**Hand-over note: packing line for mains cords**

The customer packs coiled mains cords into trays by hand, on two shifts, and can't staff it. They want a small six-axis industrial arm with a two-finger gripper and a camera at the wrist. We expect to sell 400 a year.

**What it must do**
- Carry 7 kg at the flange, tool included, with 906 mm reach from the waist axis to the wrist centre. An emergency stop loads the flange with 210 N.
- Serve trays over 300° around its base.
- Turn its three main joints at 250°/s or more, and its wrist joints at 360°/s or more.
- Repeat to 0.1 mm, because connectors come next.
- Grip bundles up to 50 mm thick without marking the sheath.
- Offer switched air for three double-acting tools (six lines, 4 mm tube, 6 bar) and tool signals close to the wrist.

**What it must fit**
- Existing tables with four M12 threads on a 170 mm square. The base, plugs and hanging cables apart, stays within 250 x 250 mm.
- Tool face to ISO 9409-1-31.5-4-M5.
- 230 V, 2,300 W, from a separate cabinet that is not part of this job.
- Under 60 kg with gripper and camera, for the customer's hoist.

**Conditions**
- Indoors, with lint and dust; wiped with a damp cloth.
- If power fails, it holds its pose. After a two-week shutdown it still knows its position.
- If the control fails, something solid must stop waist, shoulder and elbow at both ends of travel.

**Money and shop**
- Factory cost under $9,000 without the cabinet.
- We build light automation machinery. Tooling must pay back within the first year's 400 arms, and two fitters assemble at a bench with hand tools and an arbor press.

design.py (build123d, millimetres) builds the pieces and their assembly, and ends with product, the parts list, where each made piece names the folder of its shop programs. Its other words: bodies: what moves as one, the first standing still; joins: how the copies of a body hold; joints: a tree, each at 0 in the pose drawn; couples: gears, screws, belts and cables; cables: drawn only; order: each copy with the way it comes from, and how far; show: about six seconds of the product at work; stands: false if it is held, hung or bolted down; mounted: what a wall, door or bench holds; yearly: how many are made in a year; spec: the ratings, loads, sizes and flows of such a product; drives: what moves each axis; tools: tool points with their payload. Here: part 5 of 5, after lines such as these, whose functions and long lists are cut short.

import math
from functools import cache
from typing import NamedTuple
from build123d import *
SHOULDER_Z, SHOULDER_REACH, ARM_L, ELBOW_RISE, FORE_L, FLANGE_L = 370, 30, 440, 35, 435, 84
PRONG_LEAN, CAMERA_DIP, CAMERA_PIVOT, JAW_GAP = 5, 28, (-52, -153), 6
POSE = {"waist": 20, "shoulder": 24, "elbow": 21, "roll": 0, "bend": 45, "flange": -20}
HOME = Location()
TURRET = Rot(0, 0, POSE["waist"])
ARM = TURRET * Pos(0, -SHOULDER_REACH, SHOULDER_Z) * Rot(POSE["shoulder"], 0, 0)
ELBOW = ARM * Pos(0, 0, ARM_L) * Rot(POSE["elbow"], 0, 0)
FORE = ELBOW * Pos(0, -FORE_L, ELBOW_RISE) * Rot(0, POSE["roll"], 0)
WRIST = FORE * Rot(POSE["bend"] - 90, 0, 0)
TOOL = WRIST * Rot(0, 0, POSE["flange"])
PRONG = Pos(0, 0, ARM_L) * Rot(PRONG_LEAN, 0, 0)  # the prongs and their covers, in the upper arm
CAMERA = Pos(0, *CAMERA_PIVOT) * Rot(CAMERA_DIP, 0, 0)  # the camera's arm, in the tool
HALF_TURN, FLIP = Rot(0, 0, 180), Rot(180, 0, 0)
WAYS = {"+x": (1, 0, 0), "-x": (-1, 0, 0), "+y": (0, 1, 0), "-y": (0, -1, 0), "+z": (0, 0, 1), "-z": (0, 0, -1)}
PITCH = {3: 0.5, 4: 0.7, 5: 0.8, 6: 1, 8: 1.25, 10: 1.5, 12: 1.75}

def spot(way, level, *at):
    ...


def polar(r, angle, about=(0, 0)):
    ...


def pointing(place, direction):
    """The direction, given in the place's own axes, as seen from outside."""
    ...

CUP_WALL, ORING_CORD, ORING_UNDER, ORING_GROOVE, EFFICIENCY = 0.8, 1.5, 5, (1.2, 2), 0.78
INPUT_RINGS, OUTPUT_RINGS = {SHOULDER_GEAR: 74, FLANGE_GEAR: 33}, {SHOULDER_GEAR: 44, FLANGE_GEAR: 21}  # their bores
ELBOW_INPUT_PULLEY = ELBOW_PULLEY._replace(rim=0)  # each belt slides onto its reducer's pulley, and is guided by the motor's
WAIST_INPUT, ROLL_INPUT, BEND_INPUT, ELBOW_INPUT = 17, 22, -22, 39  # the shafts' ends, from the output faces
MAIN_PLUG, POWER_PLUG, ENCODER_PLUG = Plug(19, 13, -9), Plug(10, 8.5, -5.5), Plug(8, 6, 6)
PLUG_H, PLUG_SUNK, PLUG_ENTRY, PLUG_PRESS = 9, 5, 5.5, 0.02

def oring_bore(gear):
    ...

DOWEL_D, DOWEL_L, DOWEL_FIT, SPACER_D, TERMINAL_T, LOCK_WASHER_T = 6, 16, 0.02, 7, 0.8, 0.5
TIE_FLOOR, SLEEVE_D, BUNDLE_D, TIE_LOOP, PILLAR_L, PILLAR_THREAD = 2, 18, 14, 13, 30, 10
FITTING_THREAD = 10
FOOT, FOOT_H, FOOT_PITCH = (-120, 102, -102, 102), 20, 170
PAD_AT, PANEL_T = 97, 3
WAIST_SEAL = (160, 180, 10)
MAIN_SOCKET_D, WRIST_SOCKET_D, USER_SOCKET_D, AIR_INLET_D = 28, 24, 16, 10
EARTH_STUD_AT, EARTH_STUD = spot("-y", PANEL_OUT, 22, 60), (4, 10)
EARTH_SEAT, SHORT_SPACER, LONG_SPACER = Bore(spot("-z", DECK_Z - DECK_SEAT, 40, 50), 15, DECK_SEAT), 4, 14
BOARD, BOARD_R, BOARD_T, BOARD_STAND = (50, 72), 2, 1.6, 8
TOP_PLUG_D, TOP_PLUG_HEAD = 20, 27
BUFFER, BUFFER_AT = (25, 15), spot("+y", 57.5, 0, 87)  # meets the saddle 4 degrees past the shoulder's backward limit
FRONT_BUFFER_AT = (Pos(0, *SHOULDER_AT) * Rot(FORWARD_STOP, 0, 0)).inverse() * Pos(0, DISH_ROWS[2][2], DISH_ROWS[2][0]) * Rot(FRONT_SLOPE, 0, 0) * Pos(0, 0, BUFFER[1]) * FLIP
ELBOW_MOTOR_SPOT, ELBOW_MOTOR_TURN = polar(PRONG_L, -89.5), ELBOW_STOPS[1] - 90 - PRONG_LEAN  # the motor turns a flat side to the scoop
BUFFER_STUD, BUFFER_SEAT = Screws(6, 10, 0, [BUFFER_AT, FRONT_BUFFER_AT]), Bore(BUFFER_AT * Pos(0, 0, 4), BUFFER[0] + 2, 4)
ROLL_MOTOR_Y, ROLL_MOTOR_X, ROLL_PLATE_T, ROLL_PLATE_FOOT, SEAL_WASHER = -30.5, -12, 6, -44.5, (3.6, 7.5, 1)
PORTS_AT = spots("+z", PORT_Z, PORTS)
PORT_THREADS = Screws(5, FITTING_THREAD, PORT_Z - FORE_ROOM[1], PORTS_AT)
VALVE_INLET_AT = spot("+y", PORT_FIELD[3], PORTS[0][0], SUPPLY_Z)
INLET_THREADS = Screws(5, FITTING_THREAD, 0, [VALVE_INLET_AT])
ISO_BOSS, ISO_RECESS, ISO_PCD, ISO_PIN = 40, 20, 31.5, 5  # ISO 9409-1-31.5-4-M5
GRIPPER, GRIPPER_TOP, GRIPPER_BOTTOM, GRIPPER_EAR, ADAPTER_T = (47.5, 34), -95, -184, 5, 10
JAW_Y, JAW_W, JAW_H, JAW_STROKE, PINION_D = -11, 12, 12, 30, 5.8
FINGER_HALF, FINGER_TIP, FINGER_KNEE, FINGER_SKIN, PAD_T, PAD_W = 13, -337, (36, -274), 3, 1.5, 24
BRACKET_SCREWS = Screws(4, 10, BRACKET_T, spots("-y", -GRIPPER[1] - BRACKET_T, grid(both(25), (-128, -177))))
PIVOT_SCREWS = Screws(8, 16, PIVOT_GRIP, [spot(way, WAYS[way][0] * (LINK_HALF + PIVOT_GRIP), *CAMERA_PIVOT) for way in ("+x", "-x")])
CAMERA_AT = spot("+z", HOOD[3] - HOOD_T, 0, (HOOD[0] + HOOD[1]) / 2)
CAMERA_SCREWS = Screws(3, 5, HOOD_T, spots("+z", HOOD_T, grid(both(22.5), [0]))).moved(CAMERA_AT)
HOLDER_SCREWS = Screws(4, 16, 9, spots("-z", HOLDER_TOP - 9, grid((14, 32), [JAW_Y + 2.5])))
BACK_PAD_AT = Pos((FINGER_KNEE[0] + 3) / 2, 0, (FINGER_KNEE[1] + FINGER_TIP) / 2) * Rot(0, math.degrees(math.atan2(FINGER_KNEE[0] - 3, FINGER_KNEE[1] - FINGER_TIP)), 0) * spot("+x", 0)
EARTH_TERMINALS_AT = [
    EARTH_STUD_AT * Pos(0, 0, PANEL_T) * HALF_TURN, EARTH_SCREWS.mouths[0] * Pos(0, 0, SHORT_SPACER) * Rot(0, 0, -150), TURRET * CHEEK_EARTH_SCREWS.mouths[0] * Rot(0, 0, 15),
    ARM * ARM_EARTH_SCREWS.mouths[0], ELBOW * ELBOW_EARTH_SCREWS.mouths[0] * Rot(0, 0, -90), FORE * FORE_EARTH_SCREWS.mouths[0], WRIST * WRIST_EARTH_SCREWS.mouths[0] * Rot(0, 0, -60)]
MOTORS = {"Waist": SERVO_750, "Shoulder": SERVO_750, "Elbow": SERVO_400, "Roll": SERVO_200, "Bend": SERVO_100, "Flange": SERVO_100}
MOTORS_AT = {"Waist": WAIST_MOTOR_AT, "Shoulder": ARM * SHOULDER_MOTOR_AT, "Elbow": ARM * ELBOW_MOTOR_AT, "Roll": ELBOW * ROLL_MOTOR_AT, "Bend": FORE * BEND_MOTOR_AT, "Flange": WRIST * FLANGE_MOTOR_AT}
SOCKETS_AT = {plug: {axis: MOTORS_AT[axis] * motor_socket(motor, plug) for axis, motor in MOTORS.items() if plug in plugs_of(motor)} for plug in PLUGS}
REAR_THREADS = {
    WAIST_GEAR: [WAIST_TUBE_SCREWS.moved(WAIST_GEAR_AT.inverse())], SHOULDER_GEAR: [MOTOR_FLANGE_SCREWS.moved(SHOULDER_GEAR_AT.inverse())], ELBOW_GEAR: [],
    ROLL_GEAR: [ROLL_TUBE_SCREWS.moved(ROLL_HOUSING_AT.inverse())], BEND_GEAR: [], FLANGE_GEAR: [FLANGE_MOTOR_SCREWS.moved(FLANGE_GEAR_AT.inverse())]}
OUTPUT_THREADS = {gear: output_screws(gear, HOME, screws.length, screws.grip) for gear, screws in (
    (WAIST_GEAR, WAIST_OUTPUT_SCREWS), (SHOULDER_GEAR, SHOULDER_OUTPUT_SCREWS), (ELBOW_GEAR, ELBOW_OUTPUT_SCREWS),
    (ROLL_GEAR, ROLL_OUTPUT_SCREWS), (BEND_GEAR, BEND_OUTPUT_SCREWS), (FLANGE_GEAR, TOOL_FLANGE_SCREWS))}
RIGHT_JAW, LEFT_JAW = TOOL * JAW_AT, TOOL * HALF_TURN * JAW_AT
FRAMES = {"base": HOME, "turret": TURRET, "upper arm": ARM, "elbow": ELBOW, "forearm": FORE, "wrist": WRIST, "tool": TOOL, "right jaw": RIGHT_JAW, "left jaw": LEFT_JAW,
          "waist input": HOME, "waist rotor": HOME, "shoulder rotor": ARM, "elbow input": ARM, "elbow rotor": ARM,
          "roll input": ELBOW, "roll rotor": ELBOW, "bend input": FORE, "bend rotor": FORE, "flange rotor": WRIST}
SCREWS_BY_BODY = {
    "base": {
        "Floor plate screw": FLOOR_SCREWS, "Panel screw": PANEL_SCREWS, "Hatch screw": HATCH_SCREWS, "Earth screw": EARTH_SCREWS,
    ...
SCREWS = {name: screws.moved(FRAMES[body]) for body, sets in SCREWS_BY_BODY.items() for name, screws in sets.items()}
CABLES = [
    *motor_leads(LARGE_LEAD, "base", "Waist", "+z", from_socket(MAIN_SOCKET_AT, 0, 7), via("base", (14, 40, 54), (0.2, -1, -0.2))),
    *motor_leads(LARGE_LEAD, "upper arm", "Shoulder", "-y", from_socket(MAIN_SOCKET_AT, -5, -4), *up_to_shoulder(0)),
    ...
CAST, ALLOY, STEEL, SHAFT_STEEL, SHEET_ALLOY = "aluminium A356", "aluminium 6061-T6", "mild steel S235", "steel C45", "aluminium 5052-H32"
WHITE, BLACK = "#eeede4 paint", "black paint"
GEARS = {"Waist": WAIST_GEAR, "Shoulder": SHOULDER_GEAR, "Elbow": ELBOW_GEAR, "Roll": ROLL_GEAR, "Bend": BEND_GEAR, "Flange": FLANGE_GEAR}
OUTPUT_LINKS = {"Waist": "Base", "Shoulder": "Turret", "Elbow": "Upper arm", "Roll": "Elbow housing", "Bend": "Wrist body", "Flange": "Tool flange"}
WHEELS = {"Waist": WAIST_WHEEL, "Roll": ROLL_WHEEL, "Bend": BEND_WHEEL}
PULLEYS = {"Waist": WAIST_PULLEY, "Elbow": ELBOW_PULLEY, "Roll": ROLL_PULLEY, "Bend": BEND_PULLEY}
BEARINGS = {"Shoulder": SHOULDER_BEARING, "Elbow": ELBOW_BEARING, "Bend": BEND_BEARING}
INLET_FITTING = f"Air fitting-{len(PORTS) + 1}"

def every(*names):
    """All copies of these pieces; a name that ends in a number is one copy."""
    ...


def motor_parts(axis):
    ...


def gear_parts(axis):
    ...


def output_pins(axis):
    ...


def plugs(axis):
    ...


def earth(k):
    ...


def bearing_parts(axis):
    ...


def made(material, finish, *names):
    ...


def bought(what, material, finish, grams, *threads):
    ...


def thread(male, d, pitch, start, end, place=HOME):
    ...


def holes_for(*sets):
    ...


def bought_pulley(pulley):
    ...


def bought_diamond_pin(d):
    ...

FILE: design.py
def drive_pieces(axis):
    motor, gear = MOTORS[axis], GEARS[axis]
    direct = gear in INPUT_RINGS
    servo = (f"AC servo motor {motor.watts} W 200 V, {motor.torque:.2f} N m, short frame, {motor.side} mm flange, with 24 V brake, {'oil seal, ' * direct}"
             "and 23-bit absolute encoder that also reads its thermal protector")
    reducer = (f"strain wave reducer size {gear.size}, {gear.ratio} to 1, {gear.continuous} N m continuous, {gear.rated} for full life, {gear.peak} peak, "
               f"{gear.series} {'hollow ' * bool(gear.hollow)}unit with crossed roller bearing{' and grooved faces' * direct}, for the {axis.lower()}")
    stator, brake, encoder, rotor = motor_parts(axis)
    spline, flexspline, generator = gear_parts(axis)
    shaft_end = {"Waist": spot("+z", WAIST_INPUT), "Roll": spot("+z", ROLL_INPUT), "Bend": spot("-z", BEND_INPUT)}.get(axis)
    pieces = {
        stator: bought(servo, "steel", "black paint", round(0.5 * motor.grams)),
        brake: bought(servo, "steel", "aluminium", round(0.22 * motor.grams)),
        encoder: bought(servo, "PC", "black plastic", round(0.06 * motor.grams)),
        rotor: bought(servo, "steel", "steel", round(0.22 * motor.grams), thread(False, motor.end_thread, PITCH[motor.end_thread], motor.shaft_l, motor.shaft_l - 3 * motor.end_thread)),
        spline: bought(reducer, "steel", "blackened steel", gear.grams[0], *holes_for(*REAR_THREADS[gear])),
        flexspline: bought(reducer, "steel", "blackened steel", gear.grams[1], *holes_for(OUTPUT_THREADS[gear])),
        generator: bought(reducer, "steel", "steel", gear.grams[2], *(holes_for(WHEELS[axis].screws.moved(shaft_end)) if shaft_end else [])),
        f"{axis} dowel": {"bought": f"ISO2338 {gear.dowels[0]}x{2 * gear.dowels[0]}"}}
    for diamond in output_pins(axis)[1:]:
        pieces[diamond] = bought_diamond_pin(gear.dowels[0])
    if axis in ("Waist", "Shoulder", "Elbow", "Roll"):
        pieces[f"{axis} O-ring"] = {"bought": f"ORING {oring_bore(gear)}x{ORING_CORD}"}
    if direct:
        pieces |= {f"{axis} {end} O-ring": {"bought": f"ORING {rings[gear]}x{ORING_CORD}"} for end, rings in (("input", INPUT_RINGS), ("output", OUTPUT_RINGS))}
    if pulley := PULLEYS.get(axis):
        belt = pulley.belt
        pieces[f"{axis} plate washer"] = {"bought": f"ISO7089 M{SCREWS[f'{axis} plate screw'].d}", "finish": "zinc steel"}
        pieces[f"{axis} pulley"] = bought_pulley(pulley)
        pieces[f"{axis} belt"] = bought(f"timing belt HTD {belt.pitch}M, {belt.width} wide, endless, {belt.teeth * belt.pitch} long, {belt.teeth} teeth", "rubber", "black rubber", round(belt.teeth * belt.pitch ** 2 * belt.width / 1200))
    if bearing := BEARINGS.get(axis):
        pieces |= dict.fromkeys(bearing_parts(axis), bought(f"thin section bearing {bearing.d} x {bearing.od} x {bearing.wide}, radial, sealed", "steel", "steel", round(bearing.grams / 2)))
    return pieces


def panel_part(name, what, d, grams):
    return {name: bought(what, "brass", "nickel", grams, thread(True, d, 1, 0, -PANEL_T - 10)),
            f"{name} nut": bought(f"panel nut M{d} x 1", "brass", "nickel", d / 5, thread(False, d, 1, 0, 3))}


GRIPPER_UNIT = f"parallel gripper, servo actuator 24 V 40 W with rack and pinion, {2 * JAW_STROKE} mm stroke, 140 N, with brake"
PIECES = {
    **made(CAST, BLACK, "Base"),
    **made(CAST, WHITE, "Turret", "Idle cheek", "Cheek cover", "Upper arm", "Arm support", "Arm cover", "Elbow housing", "Elbow lid", "Forearm", "Forearm cover", "Forearm hatch", "Wrist body"),
    **made(STEEL, BLACK, "Floor plate", "Connector panel", "Battery hatch"),
    **made(STEEL, "zinc steel", "Waist motor plate", "Elbow motor plate", "Bend motor plate", "Harness clamp"),
    **made(SHEET_ALLOY, WHITE, "Shoulder cap", "Deck plate"),
    **made(SHEET_ALLOY, "aluminium", "Roll motor plate", "Camera bracket", "Camera hood"),
    **made(ALLOY, "aluminium", "Waist wheel", "Roll wheel", "Bend wheel", "Motor flange", "Camera link"),
    **made(ALLOY, BLACK, "Gripper adapter"),
    **made("TPU", "#eeede4 plastic", "Stop pad"),
    **made(SHAFT_STEEL, "blackened steel", "Shoulder stub", "Elbow stub", "Wrist stub", "Tool flange"),
    **made("acetal (POM)", "white plastic", "Waist tube", "Roll tube", "Finger holder"),
    **made("rubber NBR", "black rubber", "Cheek gasket", "Arm gasket", "Lid gasket", "Forearm gasket", "Hatch gasket", "Grip pad", "Back pad",
           "Floor gasket", "Panel gasket", "Battery gasket", "Cap gasket", "Deck gasket"),
    **made("foam", "black rubber", "Clamp pad"),
    **made("TPU", "#d9780f plastic", "Finger"),
    **made("FR4", "green", "Battery board"),
    **made("alloy steel 42CrMo4", "blackened steel", "Waist dog", "Waist stop pin"),
    **made("rubber NBR", "black rubber", "Shoulder grommet", "Wrist grommet", "Elbow grommet"),
    "Elbow input pulley": bought_pulley(ELBOW_INPUT_PULLEY),
    **{name: piece for axis in MOTORS for name, piece in drive_pieces(axis).items()},
    **{name: {"bought": f"{screws.standard} M{screws.d}x{screws.length}", "finish": "zinc steel"} for name, screws in SCREWS.items()},
    **panel_part("Main axes socket", "hybrid panel socket M28, 30 poles and 3 leading earth contacts, 250 V 16 A, keyed, sealed", MAIN_SOCKET_D, 70),
    **panel_part("Wrist axes socket", "hybrid panel socket M24, 30 poles and 3 leading earth contacts, 250 V 8 A, keyed, sealed", WRIST_SOCKET_D, 50),
    **panel_part("Signal socket", "circular panel socket M16, 12 poles, 60 V 3 A, keyed, sealed", USER_SOCKET_D, 20),
    **panel_part("Air inlet", "push-in bulkhead union M10, 4 mm tube, 10 bar, sealed", AIR_INLET_D, 10),
    "Main power plug": bought("keyed latching crimp plug for motor and brake, 6 poles at 5.7 mm pitch, 600 V 20 A", "PA6-GF30 V0", "black plastic", 6),
    "Power plug": bought("keyed latching crimp plug for motor and brake, 6 poles at 3 mm pitch, 600 V 8.5 A", "PA6", "black plastic", 2),
    "Encoder plug": bought("keyed latching crimp plug for an encoder, 8 poles at 1.5 mm pitch, 50 V 1 A", "PA6", "white plastic", 1),
    "Shoulder buffer": bought("polyurethane stop buffer {} x {}, with one stud M6 x 10".format(*BUFFER), "rubber", "black rubber", 18, thread(True, BUFFER_STUD.d, PITCH[BUFFER_STUD.d], 0, -BUFFER_STUD.length)),
    "Tool plug": bought("circular cable plug, 17 poles, 60 V 3 A", "PA6", "black plastic", 30),
    "Earth terminal": bought("ring terminal M4, 2.5 mm2", "copper", "tin", 1),
    "Earth washer": bought("toothed lock washer DIN 6798 A4.3", "steel", "zinc steel", 0.15),
    "Seal washer": bought("bonded sealing washer {} x {} x {}, for M3".format(*SEAL_WASHER), "steel", "zinc steel", 0.25),
    "Pivot washer": {"bought": f"ISO7089 M{PIVOT_SCREWS.d}", "finish": "zinc steel"},
    "Earth stud": {"bought": "STUD M{}x{}".format(*EARTH_STUD)},
    "Earth nut": {"bought": "ISO4032 M4", "finish": "zinc steel"},
    "Standoff": {"bought": f"STANDOFF M3x{BOARD_STAND + PANEL_T:.0f}"},
    "Waist seal": bought("shaft seal {} x {} x {}, NBR".format(*WAIST_SEAL), "rubber NBR", "black rubber", 90),
    "Turret plug": bought(f"screw plug M{TOP_PLUG_D} x 1.5, with sealing lip", "PA6", "white plastic", 4, thread(True, TOP_PLUG_D, 1.5, 0, -6)),
    **dict.fromkeys(["Cheek dowel", "Support dowel"], {"bought": f"ISO2338 {DOWEL_D}x{DOWEL_L}"}),
    "Flange pin": bought_diamond_pin(ISO_PIN),
    **{name: bought(f"spacer sleeve {SPACER_D} x 4.3 x {long}", "steel", "zinc steel", round(long / 5))
       for name, long in (("Long spacer", LONG_SPACER), ("Short spacer", SHORT_SPACER))},
    "Pillar": bought(f"hexagon standoff M4 x {PILLAR_L}, tapped at both ends", "steel", "zinc steel", 8,
                     thread(False, 4, PITCH[4], 0, PILLAR_THREAD), thread(False, 4, PITCH[4], PILLAR_L, PILLAR_L - PILLAR_THREAD)),
    "Harness tie": bought("cable tie 4.8 x 100 with screw eye M4, nylon", "PA6", "white plastic", 1),
    "Cable tie": bought("cable tie 4.8 x 150 with screw eye M4, nylon", "PA6", "white plastic", 1),
    "Air fitting": bought("push-in pneumatic fitting M5, 4 mm tube, straight, long thread coated with sealant, 10 bar", "brass", "nickel", 3, thread(True, 5, PITCH[5], 0, -FITTING_THREAD)),
    "Valve block": bought("valve manifold with three 5/3 solenoid valves, closed centre, 24 V 0.4 W, M5 ports, 7 bar", "aluminium", "aluminium", 125, *holes_for(PORT_THREADS, INLET_THREADS)),
    "Gripper body": bought(GRIPPER_UNIT, "aluminium", "black paint", 900, *holes_for(BRACKET_SCREWS, BRACKET_SCREWS.moved(HALF_TURN))),
    "Gripper rotor": bought(GRIPPER_UNIT, "steel", "steel", 100),
    "Gripper jaw": bought(GRIPPER_UNIT, "steel", "blackened steel", 100, *holes_for(HOLDER_SCREWS)),
    "Camera": bought("stereo depth camera 90 x 25 x 25, USB 5 V 3.5 W", "aluminium", "grey paint", 72, *holes_for(CAMERA_SCREWS.moved(CAMERA_AT.inverse())))}

JAW_PIECES = ["Gripper jaw", "Finger holder", "Finger", "Grip pad", "Back pad"]
CARRIED = {
    "base": [],
    "waist input": ["Waist wave generator", "Waist wheel"],
    "waist rotor": ["Waist motor rotor", "Waist pulley"],
    "turret": ["Turret", "Idle cheek", "Cheek cover", "Cheek gasket", "Shoulder cap", "Cap gasket", "Turret plug", "Cheek dowel", "Harness clamp-1", "Clamp pad-1", "Cable tie-2", *earth(3),
               "Waist circular spline", "Waist O-ring", "Waist tube", "Waist dog", "Shoulder flexspline", *output_pins("Shoulder"), "Shoulder output O-ring", "Shoulder bearing outer ring"],
    "upper arm": ["Upper arm", "Shoulder stub", "Arm support", "Support dowel", "Arm cover", "Arm gasket", "Harness clamp-2", "Harness clamp-3", "Clamp pad-2", "Clamp pad-3", "Long spacer-2", "Cable tie-3",
                  "Shoulder grommet", "Shoulder buffer", *earth(4), *motor_parts("Shoulder")[:3], *plugs("Shoulder"), "Motor flange", "Shoulder circular spline", "Shoulder O-ring", "Shoulder bearing inner ring",
                  "Shoulder input O-ring", *motor_parts("Elbow")[:3], *plugs("Elbow"), "Elbow motor plate", "Elbow plate washer", "Elbow belt", "Elbow flexspline", *output_pins("Elbow"), "Elbow bearing outer ring"],
    "shoulder rotor": ["Shoulder motor rotor", "Shoulder wave generator"],
    "elbow input": ["Elbow wave generator", "Elbow input pulley"],
    "elbow rotor": ["Elbow motor rotor", "Elbow pulley"],
    "elbow": ["Elbow housing", "Elbow lid", "Lid gasket", "Elbow stub", "Elbow grommet", "Seal washer", "Stop pad", "Cable tie-4", "Harness tie-1", "Elbow circular spline", "Elbow O-ring", "Elbow bearing inner ring",
              *motor_parts("Roll")[:3], *plugs("Roll"), "Roll motor plate", "Roll plate washer", "Pillar-1", "Roll belt", "Roll flexspline", *output_pins("Roll"), *earth(5)],
    "roll input": ["Roll wave generator", "Roll wheel"],
    "roll rotor": ["Roll motor rotor", "Roll pulley"],
    "forearm": ["Forearm", "Forearm cover", "Forearm gasket", "Forearm hatch", "Hatch gasket", "Deck plate", "Deck gasket", "Valve block", "Signal socket-2", "Signal socket nut-2", "Air fitting",
                "Short spacer-2", "Cable tie-5", "Pillar-2", "Harness tie-2", INLET_FITTING, "Roll circular spline", "Roll O-ring", "Roll tube", *earth(6),
                *motor_parts("Bend")[:3], *plugs("Bend"), "Bend motor plate", "Bend plate washer", "Bend belt", "Bend circular spline", "Bend bearing outer ring"],
    "bend input": ["Bend wave generator", "Bend wheel"],
    "bend rotor": ["Bend motor rotor", "Bend pulley"],
    "wrist": ["Wrist body", "Wrist stub", "Wrist grommet", *earth(7), "Bend flexspline", *output_pins("Bend"), "Bend bearing inner ring", *motor_parts("Flange")[:3], *plugs("Flange"), "Flange circular spline", "Flange input O-ring"],
    "flange rotor": ["Flange motor rotor", "Flange wave generator"],
    "tool": ["Flange flexspline", *output_pins("Flange"), "Flange output O-ring", "Tool flange", "Flange pin", "Gripper adapter", "Gripper body", "Camera bracket", "Pivot washer", "Camera link", "Camera hood", "Camera", "Cable tie-7"],
    "gripper rotor": ["Gripper rotor"],
    "right jaw": [f"{name}-1" for name in JAW_PIECES],
    "left jaw": [f"{name}-2" for name in JAW_PIECES]}

AXES = [  # joint, link before it and after it, its frame and axis, range from the upright stance, and degrees a second
    ("waist", "base", "turret", TURRET, "+z", (-170, 170), 355),
    ("shoulder", "turret", "upper arm", ARM, "+x", (-100, 109), 288),  # its reducer takes 4800 rpm at most
    ("elbow", "upper arm", "elbow", ELBOW, "+x", (-200, 65), 355),
    ("roll", "elbow", "forearm", FORE, "+y", (-190, 190), 480),
    ("bend", "forearm", "wrist", WRIST, "+x", (-120, 120), 405),
    ("flange", "wrist", "tool", TOOL, "+z", (-360, 360), 705)]


def along(frame, way):
    return list(pointing(frame, WAYS[way]))


JOINTS, COUPLES, DRIVES = [], [], []
for name, before, after, frame, way, limits, speed in AXES:
    axis, hinge = name.title(), {"type": "hinge", "axis": along(frame, way)}
    gear, belted, carrier = GEARS[axis], axis in PULLEYS, after if name == "shoulder" else before
    JOINTS.append({"name": name, "on": before, "moves": after, "at": list(frame.position), "range": [limit - POSE[name] for limit in limits], **hinge})
    JOINTS.append({"name": f"{name} rotor", "on": carrier, "moves": f"{name} rotor", "at": list(MOTORS_AT[axis].position), **hinge})
    ratio = {"waist": gear.ratio + 1, "shoulder": gear.ratio, "elbow": gear.ratio + 1, "roll": gear.ratio + 1}.get(name, -gear.ratio)  # by which ring stands still
    output = "circular spline" if ratio > 0 else "flexspline"
    COUPLES.append({"follows": f"{name} {'input' if belted else 'rotor'}", "drive": name, "ratio": ratio, "between": every(f"{axis} wave generator", f"{axis} {output}"), "unit": True})
    torque = MOTORS[axis].torque * abs(ratio) * EFFICIENCY
    if belted:
        torque *= PULLEYS[axis].belt.gear_teeth / PULLEYS[axis].teeth
        JOINTS.append({"name": f"{name} input", "on": carrier, "moves": f"{name} input", "at": list(frame.position), **hinge})
        COUPLES.append({"follows": f"{name} rotor", "drive": f"{name} input", "between": every(CARRIED[f"{name} rotor"][1], CARRIED[f"{name} input"][1]), "belt": f"{axis} belt-1"})
    DRIVES.append({"joint": name, "by": every(f"{axis} motor stator", f"{axis} motor rotor"), "rated": int(min(torque, gear.continuous)), "peak": int(min(3 * torque, gear.peak)), "speed": speed, "brake": True})

for jaw in ("right jaw", "left jaw"):
    JOINTS.append({"name": jaw, "type": "slide", "on": "tool", "moves": jaw, "at": list((FRAMES[jaw] * Pos(0, JAW_Y, GRIPPER_BOTTOM)).position),
                   "axis": along(FRAMES[jaw], "+x"), "range": [PAD_T - JAW_GAP / 2, PAD_T - JAW_GAP / 2 + JAW_STROKE]})
JOINTS.append({"name": "gripper rotor", "type": "hinge", "on": "tool", "moves": "gripper rotor", "at": list((TOOL * Pos(0, 0, GRIPPER_BOTTOM)).position), "axis": along(TOOL, "+z")})
RACK_FEED = math.radians(PINION_D / 2)
COUPLES.append({"follows": "gripper rotor", "drive": "right jaw", "ratio": 1 / RACK_FEED, "between": ["Gripper rotor-1", "Gripper jaw-1"], "unit": True})
COUPLES.append({"follows": "left jaw", "drive": "gripper rotor", "ratio": RACK_FEED, "between": ["Gripper jaw-2", "Gripper rotor-1"], "unit": True})
DRIVES.append({"joint": "right jaw", "by": ["Gripper body-1", "Gripper rotor-1"], "rated": 140, "peak": 140, "speed": 80, "brake": True})


def first(*names):
    return {"put": every(*names)}


def put(frame, way, travel, *names):
    return {"put": [copy for name in names for copy in ([name] if name[0] == "@" else every(name))], "from": along(frame, way), "travel": travel}


def steered(frame, names, *moves):
    return {"put": [copy for name in names for copy in ([name] if name[0] == "@" else every(name))], "path": [list(pointing(frame, move)) for move in moves]}


def stretched(name):
    return {"put": every(name), "in_place": "opened"}  # an O-ring is stretched over its spigot, and a slack belt is hung over its motor's pulley


def reducer(axis, *steps):
    """A reducer on the bench."""
    seal = [stretched(f"{axis} O-ring")] * (f"{axis} O-ring" in PIECES)
    return {"group": f"{axis.lower()} reducer", "steps": [first(*gear_parts(axis)), *seal, *steps]}


def plugged(axis):
    return put(SOCKETS_AT[ENCODER_PLUG][axis], "+z", PLUG_SUNK + 1, *plugs(axis))


def earthed(k, screw):
    return [*[put(EARTH_TERMINALS_AT[k - 1], "+z", 10, name) for name in earth(k)], *driven(screw)]


def driven(*names):
    """Screws go in along their axes, one step for each side that they come from."""
    steps = []
    for name in names:
        sides = {}
        for copy, seat in zip(every(name), SCREWS[name].seats):
            sides.setdefault(tuple(round(v, 6) for v in along(seat, "+z")), []).append(copy)
        steps += [{"put": copies, "from": list(side), "travel": SCREWS[name].length + 1} for side, copies in sides.items()]
    return steps


def belt_motor(axis, *steps):
    """A motor on its plate, with its pulley and its belt. As it goes in, the belt slides onto the reducer's pulley."""
    place = MOTORS_AT[axis]
    return {"group": f"{axis.lower()} motor", "steps": [
        first(*motor_parts(axis)), put(place, "+z", 40, f"{axis} motor plate"), *driven(f"{axis} motor screw"), *steps,
        put(place, "+z", 40, f"{axis} pulley"), *driven(f"{axis} set screw"), stretched(f"{axis} belt")]}


ORDER = [
    # Waist
    reducer("Waist", put(HOME, "+z", 105, "Waist tube"), *driven("Waist tube screw")),
    {"group": "turret", "steps": [first("Turret"), put(TURRET, "-x", 10, "Cheek dowel", *output_pins("Shoulder")), put(HOME, "-z", 70, "@waist reducer"), *driven("Waist flange screw"),
                                  put(HOME, "-z", 20, "Waist dog"), *driven("Dog screw"), put(HOME, "+z", 10, "Turret plug")]},
    belt_motor("Waist"),
    {"group": "panel", "steps": [
        first("Connector panel"), put(HOME, "+y", 15, "Main axes socket", "Wrist axes socket", "Signal socket-1", "Air inlet", "Earth stud"),
        put(HOME, "-y", 15, "Main axes socket nut", "Wrist axes socket nut", "Signal socket nut-1", "Air inlet nut", "Earth terminal-1"),
        put(HOME, "-y", 15, "Earth washer-1"), put(HOME, "-y", 15, "Earth nut")]},
    {"group": "hatch", "steps": [first("Battery hatch"), put(HOME, "+x", 15, "Standoff"), put(HOME, "-x", 10, "Battery board"), *driven("Board screw")]},
    first("Base"), put(HOME, "+z", 25, *output_pins("Waist")),
    put(HOME, "+z", 95, "Waist stop pin"), *driven("Waist stop screw"), put(HOME, "+z", 12, "Waist seal"), put(HOME, "+z", 65, "@turret"), *driven("Waist output screw"),
    *[put(HOME, "-z", 175, name) for name in ("Short spacer-1", "Earth terminal-2", "Earth washer-2")], *driven("Earth screw"),
    put(HOME, "-z", 170, "Waist wheel"), *driven("Waist wheel screw"), put(HOME, "-z", 170, "@waist motor"),
    put(HOME, "-z", 135, "Waist plate washer"), *driven("Waist plate screw"), plugged("Waist"),
    put(HOME, "-z", 135, "Long spacer-1"), put(HOME, "-z", 135, "Cable tie-1"), *driven("Base tie screw"),
    put(HOME, "+y", 10, "Panel gasket"), put(HOME, "+y", 20, "@panel"), put(HOME, "+x", 10, "Battery gasket"), put(HOME, "+x", 35, "@hatch"),
    put(HOME, "-z", 10, "Floor gasket"), put(HOME, "-z", 10, "Floor plate"), *driven("Panel screw", "Hatch screw", "Floor plate screw"),
    # Shoulder
    reducer("Shoulder", put(ARM, "-x", 10, "Shoulder input O-ring-1"), put(ARM, "-x", 10, "Motor flange"), *driven("Motor flange screw"), put(ARM, "-x", 10, "Shoulder input O-ring-2"),
            put(ARM, "-x", 40, *motor_parts("Shoulder")), *driven("Shoulder motor screw", "Shoulder hub screw"), put(ARM, "+x", 10, "Shoulder output O-ring")),
    {"group": "upper arm", "steps": [first("Upper arm"), put(ARM, "-x", 10, "Support dowel", *output_pins("Elbow")), put(ARM, "+y", 12, "Shoulder buffer-1"), put(ARM * FRONT_BUFFER_AT, "+z", 12, "Shoulder buffer-2"), put(ARM, "+x", 170, "@shoulder reducer"), *driven("Shoulder flange screw"),
                                     steered(ARM, plugs("Shoulder"), (0, 0, PLUG_SUNK + 1), (10, 0, 0), (0, 0, 70), (-80, 0, 0))]},
    {"group": "shoulder stub", "steps": [first("Shoulder stub"), put(TURRET, "-x", 12, *bearing_parts("Shoulder"))]},
    steered(TURRET, ["@upper arm"], (-28, 0, 0), (0, 0, 150)), *driven("Shoulder output screw"),
    put(TURRET, "+x", 10, "Cap gasket"), put(TURRET, "+x", 10, "Shoulder cap"), *driven("Shoulder cap screw"),
    put(TURRET, "-x", 10, "@shoulder stub"), *driven("Shoulder stub screw"), put(TURRET, "-x", 20, "Idle cheek"), *driven("Cheek screw"),
    # Wrist and forearm, on the bench
    belt_motor("Bend"),
    reducer("Flange", put(WRIST, "+z", 10, "Flange input O-ring"), put(WRIST, "+z", 20, *motor_parts("Flange")), *driven("Flange motor screw", "Flange hub screw")),
    reducer("Roll", put(FORE, "-y", 100, "Roll tube"), *driven("Roll tube screw")),
    {"group": "deck", "steps": [first("Deck plate"), put(FORE, "+z", 15, "Signal socket-2"), put(FORE, "-z", 15, "Signal socket nut-2")]},
    {"group": "valves", "steps": [first("Valve block"), put(FORE, "+y", 12, INLET_FITTING)]},
    {"group": "wrist stub", "steps": [first("Wrist stub"), put(FORE, "+x", 15, *bearing_parts("Bend"))]},
    {"group": "pillar", "steps": [first("Pillar-2"), put(FORE, "+x", 10, "Harness tie-2"), *driven("Pillar tie screw")]},
    {"group": "forearm", "steps": [
        first("Forearm"), steered(FORE, ["@valves"], (0, 0, -20), (0, -14, 0), (-80, 0, 0)), put(FORE, "+z", 12, "Air fitting"),
        steered(FORE, ["@pillar"], (1, 0, 0), (0, -40, 0), (-80, 0, 0)), *driven("Pillar screw"),
        put(FORE, "-y", 90, "Wrist body"), put(FORE, "+x", 25, *output_pins("Bend")),  # ram and anvil reach through the fork's two bores
        put(FORE, "+x", 25, *gear_parts("Bend")), *driven("Bend flange screw", "Bend output screw"),
        put(WRIST, "-z", 90, "@flange reducer"), *driven("Flange reducer screw", "Wrist plug screw"), plugged("Flange"),
        put(FORE, "-x", 25, "@wrist stub"), *driven("Wrist stub screw"),
        put(FORE, "+x", 10, "Bend wheel"), *driven("Bend wheel screw"), put(FORE, "+x", 95, "@bend motor"), put(FORE, "+x", 10, "Bend plate washer"), *driven("Bend plate screw"), plugged("Bend"),
        put(FORE, "+z", 10, "Deck gasket"), put(FORE, "+z", 15, "@deck"), *driven("Deck screw"),
        put(FORE, "+y", 40, "@roll reducer"), *driven("Roll flange screw")]},
    # Elbow, on the bench: the forearm goes on first, while the housing is empty
    belt_motor("Roll", put(ELBOW, "+y", 10, "Pillar-1"), *driven("Roll pillar screw")), reducer("Elbow"),
    {"group": "elbow", "steps": [
        first("Elbow housing"), put(ELBOW, "-y", 25, *output_pins("Roll")), put(ELBOW, "-y", 75, "@forearm"), *driven("Roll output screw"),
        put(ELBOW, "+y", 120, "Roll wheel"), *driven("Roll wheel screw"), put(ELBOW, "+x", 45, "@elbow reducer"), *driven("Elbow flange screw"),
        put(ELBOW, "+y", 120, "@roll motor"), put(ELBOW, "-z", 10, "Seal washer"), *driven("Roll tension screw"),
        put(ELBOW, "+y", 90, "Roll plate washer"), *driven("Roll plate screw"), *earthed(5, "Elbow earth screw"),
        put(ELBOW, "+y", 60, "Harness tie-1"), *driven("Roll tie screw"), plugged("Roll"),
        put(ELBOW, "-x", 10, "Elbow stub"), *driven("Elbow stub screw"), put(ELBOW, "-x", 12, *bearing_parts("Elbow")), *driven("Stop screw"), put(ELBOW, "+x", 10, "Stop pad")]},
    belt_motor("Elbow"),
    put(ARM, "-x", 170, "@elbow"), *driven("Elbow output screw"), put(ARM, "+x", 30, "Elbow input pulley"), *driven("Elbow input set screw"),
    put(ARM, "+x", 130, "@elbow motor"), put(ARM, "+x", 10, "Elbow plate washer"), *driven("Elbow plate screw"),
    steered(ARM * PRONG, plugs("Elbow"), (0, *polar(PLUG_SUNK + 1, ELBOW_MOTOR_TURN - 90)), (0, 5, -24), (-100, 0, 0)),
    put(ARM, "-x", 20, "Arm support"), *driven("Support screw", "Support top screw"),
    # Harness, gaskets and covers
    put(ARM, "-x", 20, "Shoulder grommet", "Elbow grommet"), put(FORE, "-x", 20, "Wrist grommet"),
    *[{"group": f"clamp {k}", "steps": [first(f"Harness clamp-{k}"), put(TURRET, "+x", 10, f"Clamp pad-{k}")]} for k in (1, 2, 3)],
    *[put(TURRET, "-x", 12, f"@clamp {k}") for k in (1, 2, 3)], *driven("Cheek clamp screw", "Arm clamp screw"),
    *earthed(3, "Cheek earth screw"), *earthed(4, "Arm earth screw"), *earthed(6, "Forearm earth screw"), *earthed(7, "Wrist earth screw"),
    put(TURRET, "-x", 10, "Cheek gasket", "Arm gasket-2"), put(TURRET, "-x", 10, "Cheek cover", "Arm cover-2"), put(ARM, "+x", 25, "Arm gasket-1"), put(ARM, "+x", 25, "Arm cover-1"),
    put(ELBOW, "+y", 25, "Lid gasket"), put(ELBOW, "+y", 25, "Elbow lid"),
    put(FORE, "+x", 15, "Forearm gasket-1"), put(FORE, "+x", 15, "Forearm cover-1"), put(FORE, "-x", 15, "Forearm gasket-2", "Hatch gasket"), put(FORE, "-x", 15, "Forearm cover-2", "Forearm hatch"),
    *driven("Cheek cover screw", "Arm cover screw", "Lid screw", "Nose screw", "Forearm cover screw", "Forearm flat screw"),
    # Tool
    {"group": "tool flange", "steps": [first("Tool flange"), put(TOOL, "+z", 10, *output_pins("Flange"))]},
    put(TOOL, "-z", 10, "Flange output O-ring"), put(TOOL, "-z", 10, "@tool flange"), *driven("Tool flange screw"),
    {"group": "adapter", "steps": [first("Gripper adapter"), put(TOOL, "+z", 10, "Flange pin")]},
    put(TOOL, "-z", 10, "@adapter"), *driven("Adapter screw"),
    put(TOOL, "-z", 10, "Gripper body", "Gripper rotor", "Gripper jaw-1", "Gripper jaw-2"), put(TOOL, "-z", 110, "Gripper screw"),
    put(TOOL, "-z", 10, "Finger holder-1", "Finger holder-2"), *driven("Right holder screw", "Left holder screw"),
    *[{"group": f"finger {k}", "steps": [first(f"Finger-{k}"), put(jaw, "-x", 10, f"Grip pad-{k}"), put(jaw * BACK_PAD_AT, "+z", 10, f"Back pad-{k}")]} for k, jaw in ((1, RIGHT_JAW), (2, LEFT_JAW))],
    put(TOOL, "-z", 55, "@finger 1"), put(TOOL, "-z", 55, "@finger 2"), *driven("Right finger screw", "Left finger screw"),
    {"group": "camera", "steps": [first("Camera link"), put(TOOL * CAMERA, "-y", 20, "Camera hood"), *driven("Hood screw"), put(TOOL * CAMERA, "-z", 35, "Camera"), *driven("Camera screw")]},
    put(TOOL, "-y", 10, "Camera bracket"), *driven("Bracket screw"), put(TOOL, "-y", 30, "@camera"),
    put(TOOL, "+x", 10, "Pivot washer-1"), put(TOOL, "-x", 10, "Pivot washer-2"), *driven("Pivot screw"),
    # Sleeve
    put(ARM, "-x", 15, "Long spacer-2"), put(FORE, "+x", 10, "Short spacer-2"),
    put(TURRET, "-x", 10, "Cable tie-2", "Cable tie-3"), put(ELBOW, "+z", 10, "Cable tie-4"), put(FORE, "+x", 10, "Cable tie-5"), put(HOME, "+z", 10, "Cable tie-6"), put(TOOL * CAMERA, "+z", 10, "Cable tie-7"),
    *driven("Turret tie screw", "Arm tie screw", "Elbow tie screw", "Forearm tie screw", "Foot tie screw", "Link tie screw"), put(HOME, "+z", 30, "Tool plug")]

OPEN, SHUT = PAD_T - JAW_GAP / 2 + JAW_STROKE, 0
LIFTED, LOWERED = {"shoulder": -28, "elbow": -2, "bend": 30}, {"shoulder": 0, "elbow": 0, "bend": 0}

product = {
    "name": "Six-axis industrial arm, 7 kg, with gripper and wrist camera",
    "yearly": 400,
    "pieces": PIECES,
    "bodies": {body: every(*names, *SCREWS_BY_BODY.get(body, ())) for body, names in CARRIED.items()},
    "joins": [
        ["Waist seal-1", "Base-1", "press"], ["Flange pin-1", "Gripper adapter-1", "press"], ["Earth stud-1", "Connector panel-1", "press"],
        *[[copy, host, "press"] for name, host in (("Standoff", "Battery hatch-1"), ("Cheek dowel", "Turret-1"), ("Support dowel", "Upper arm-1")) for copy in every(name)],
        *[[f"{axis} bearing inner ring-1", host, "press"] for axis, host in (("Shoulder", "Shoulder stub-1"), ("Elbow", "Elbow stub-1"), ("Bend", "Wrist stub-1"))],
        *[[copy, f"{link}-1", "press"] for axis, link in OUTPUT_LINKS.items() for copy in every(*output_pins(axis))],
        ["Stop pad-1", "Stop screw-1", "press"], *[[f"{joint} grommet-1", f"{joint} stub-1", "press"] for joint in ("Shoulder", "Elbow", "Wrist")],
        *[[copy, f"{axis} motor brake-1", "press"] for axis in MOTORS for copy in plugs(axis)],  # each plug latches in its socket
        *[[f"Clamp pad-{k}", f"Harness clamp-{k}", "glue"] for k in (1, 2, 3)],
        *[[f"{pad}-{k}", f"Finger-{k}", "glue"] for pad in ("Grip pad", "Back pad") for k in (1, 2)]],
    "joints": JOINTS,
    "couples": COUPLES,
    "drives": DRIVES,
    "tools": [{"on": "Tool flange-1", "at": list((TOOL * Pos(0, 0, -FLANGE_L)).position), "payload_kg": 7}],
    # Electrics. The cabinet, which is left out, holds the 16 A breaker, the computer, six servo amplifiers, the brake relays and the fused 24 V supply.
    #   Motor rail: 200 V three-phase from the amplifiers, fed by 230 V 3 kVA. Peak currents: waist and shoulder 14 A, elbow 8.5 A, roll 4.6 A, bend and flange 3 A.
    #   Brake rail: 24 V 2.5 A, one relay output for each brake. Encoder rail: 5 V 1 A from the amplifiers.
    #   Battery rail: 3.6 V from the board, behind fuse, diode and resistor. The two red pairs are spliced to the encoders' battery pairs behind the sockets.
    #   Inside the arm nothing has a jacket: as in such robots, the wires are loose, greased, fine-strand ETFE cores (600 V, thin wall) in an open braid,
    #   which slide on each other as a joint twists them. A motor's bundle holds three phases and earth, a brake pair (0.2 mm2, 0.9 across), and the encoder's
    #   screened lead (5 V, data and battery; 3 across). The power cores are 0.75 mm2 (1.5 across; 4.7 A rms) from the main axes socket to waist, shoulder
    #   and elbow, and 0.34 mm2 (1.1 across; 1.5 A rms) from the wrist axes socket to roll, bend and flange. Power and encoder end in plugs of their own.
    #   Waist, shoulder and elbow have 20 A plugs behind the 16 A socket; roll, bend and flange have 8.5 A plugs behind the 8 A socket.
    #   Each encoder sends its motor's temperature with the position, and the amplifier trips on it.
    #   Earth: both sockets have leading earth contacts, and green leads of 2.5 mm2 reach the panel, the base and every link up to the wrist.
    #   Tool rail: 24 V 3 A. The grey cable joins the two signal sockets and feeds the three valves; the blue tube brings their air from the base's inlet.
    #   The outer sleeve holds the gripper's 24 V and RS-485 lead and the camera's USB lead.
    #   The stop button, the door switch and the enabling switch, two channels each, open the cabinet's contactors: torque goes off and the brakes close.
    "cables": CABLES,
    "order": ORDER,
    "show": [
        {"move": {**LIFTED, "right jaw": OPEN}, "seconds": 0.8},
        {"move": LOWERED, "seconds": 0.7},
        {"move": {"right jaw": SHUT}, "seconds": 0.4},
        {"move": {"waist": -25, "shoulder": -35, "elbow": -5, "roll": 70, "bend": 10, "flange": 90}, "seconds": 1.2},
        {"move": {**LIFTED, "waist": -70, "roll": 0, "flange": 70}, "seconds": 1},
        {"move": LOWERED, "seconds": 0.7},
        {"move": {"right jaw": OPEN}, "seconds": 0.4},
        {"move": {**LIFTED, "waist": 0, "flange": 0}, "seconds": 1}],
    "stands": False,
    "mounted": ["Base-1"],
    "spec": {"grams": 52100 + 1800, "volts": 230, "watts": 2300,
             "loads": [{"on": "Tool flange-1", "newtons": 210, "way": [0, 0, -1]}],  # the payload in an emergency stop, at 3 g
             "flows": [{"of": "air", "bar": 6, "in": list((FORE * VALVE_INLET_AT * Pos(0, 0, 5)).position), "out": list((FORE * PORTS_AT[0] * Pos(0, 0, 5)).position), "bore": 2.5}],  # from the blue tube's end, through the first valve
             "mates": [["Tool flange-1", f"PCD {ISO_PCD}"], ["Base-1", f"holes {FOOT_PITCH}"]]}}
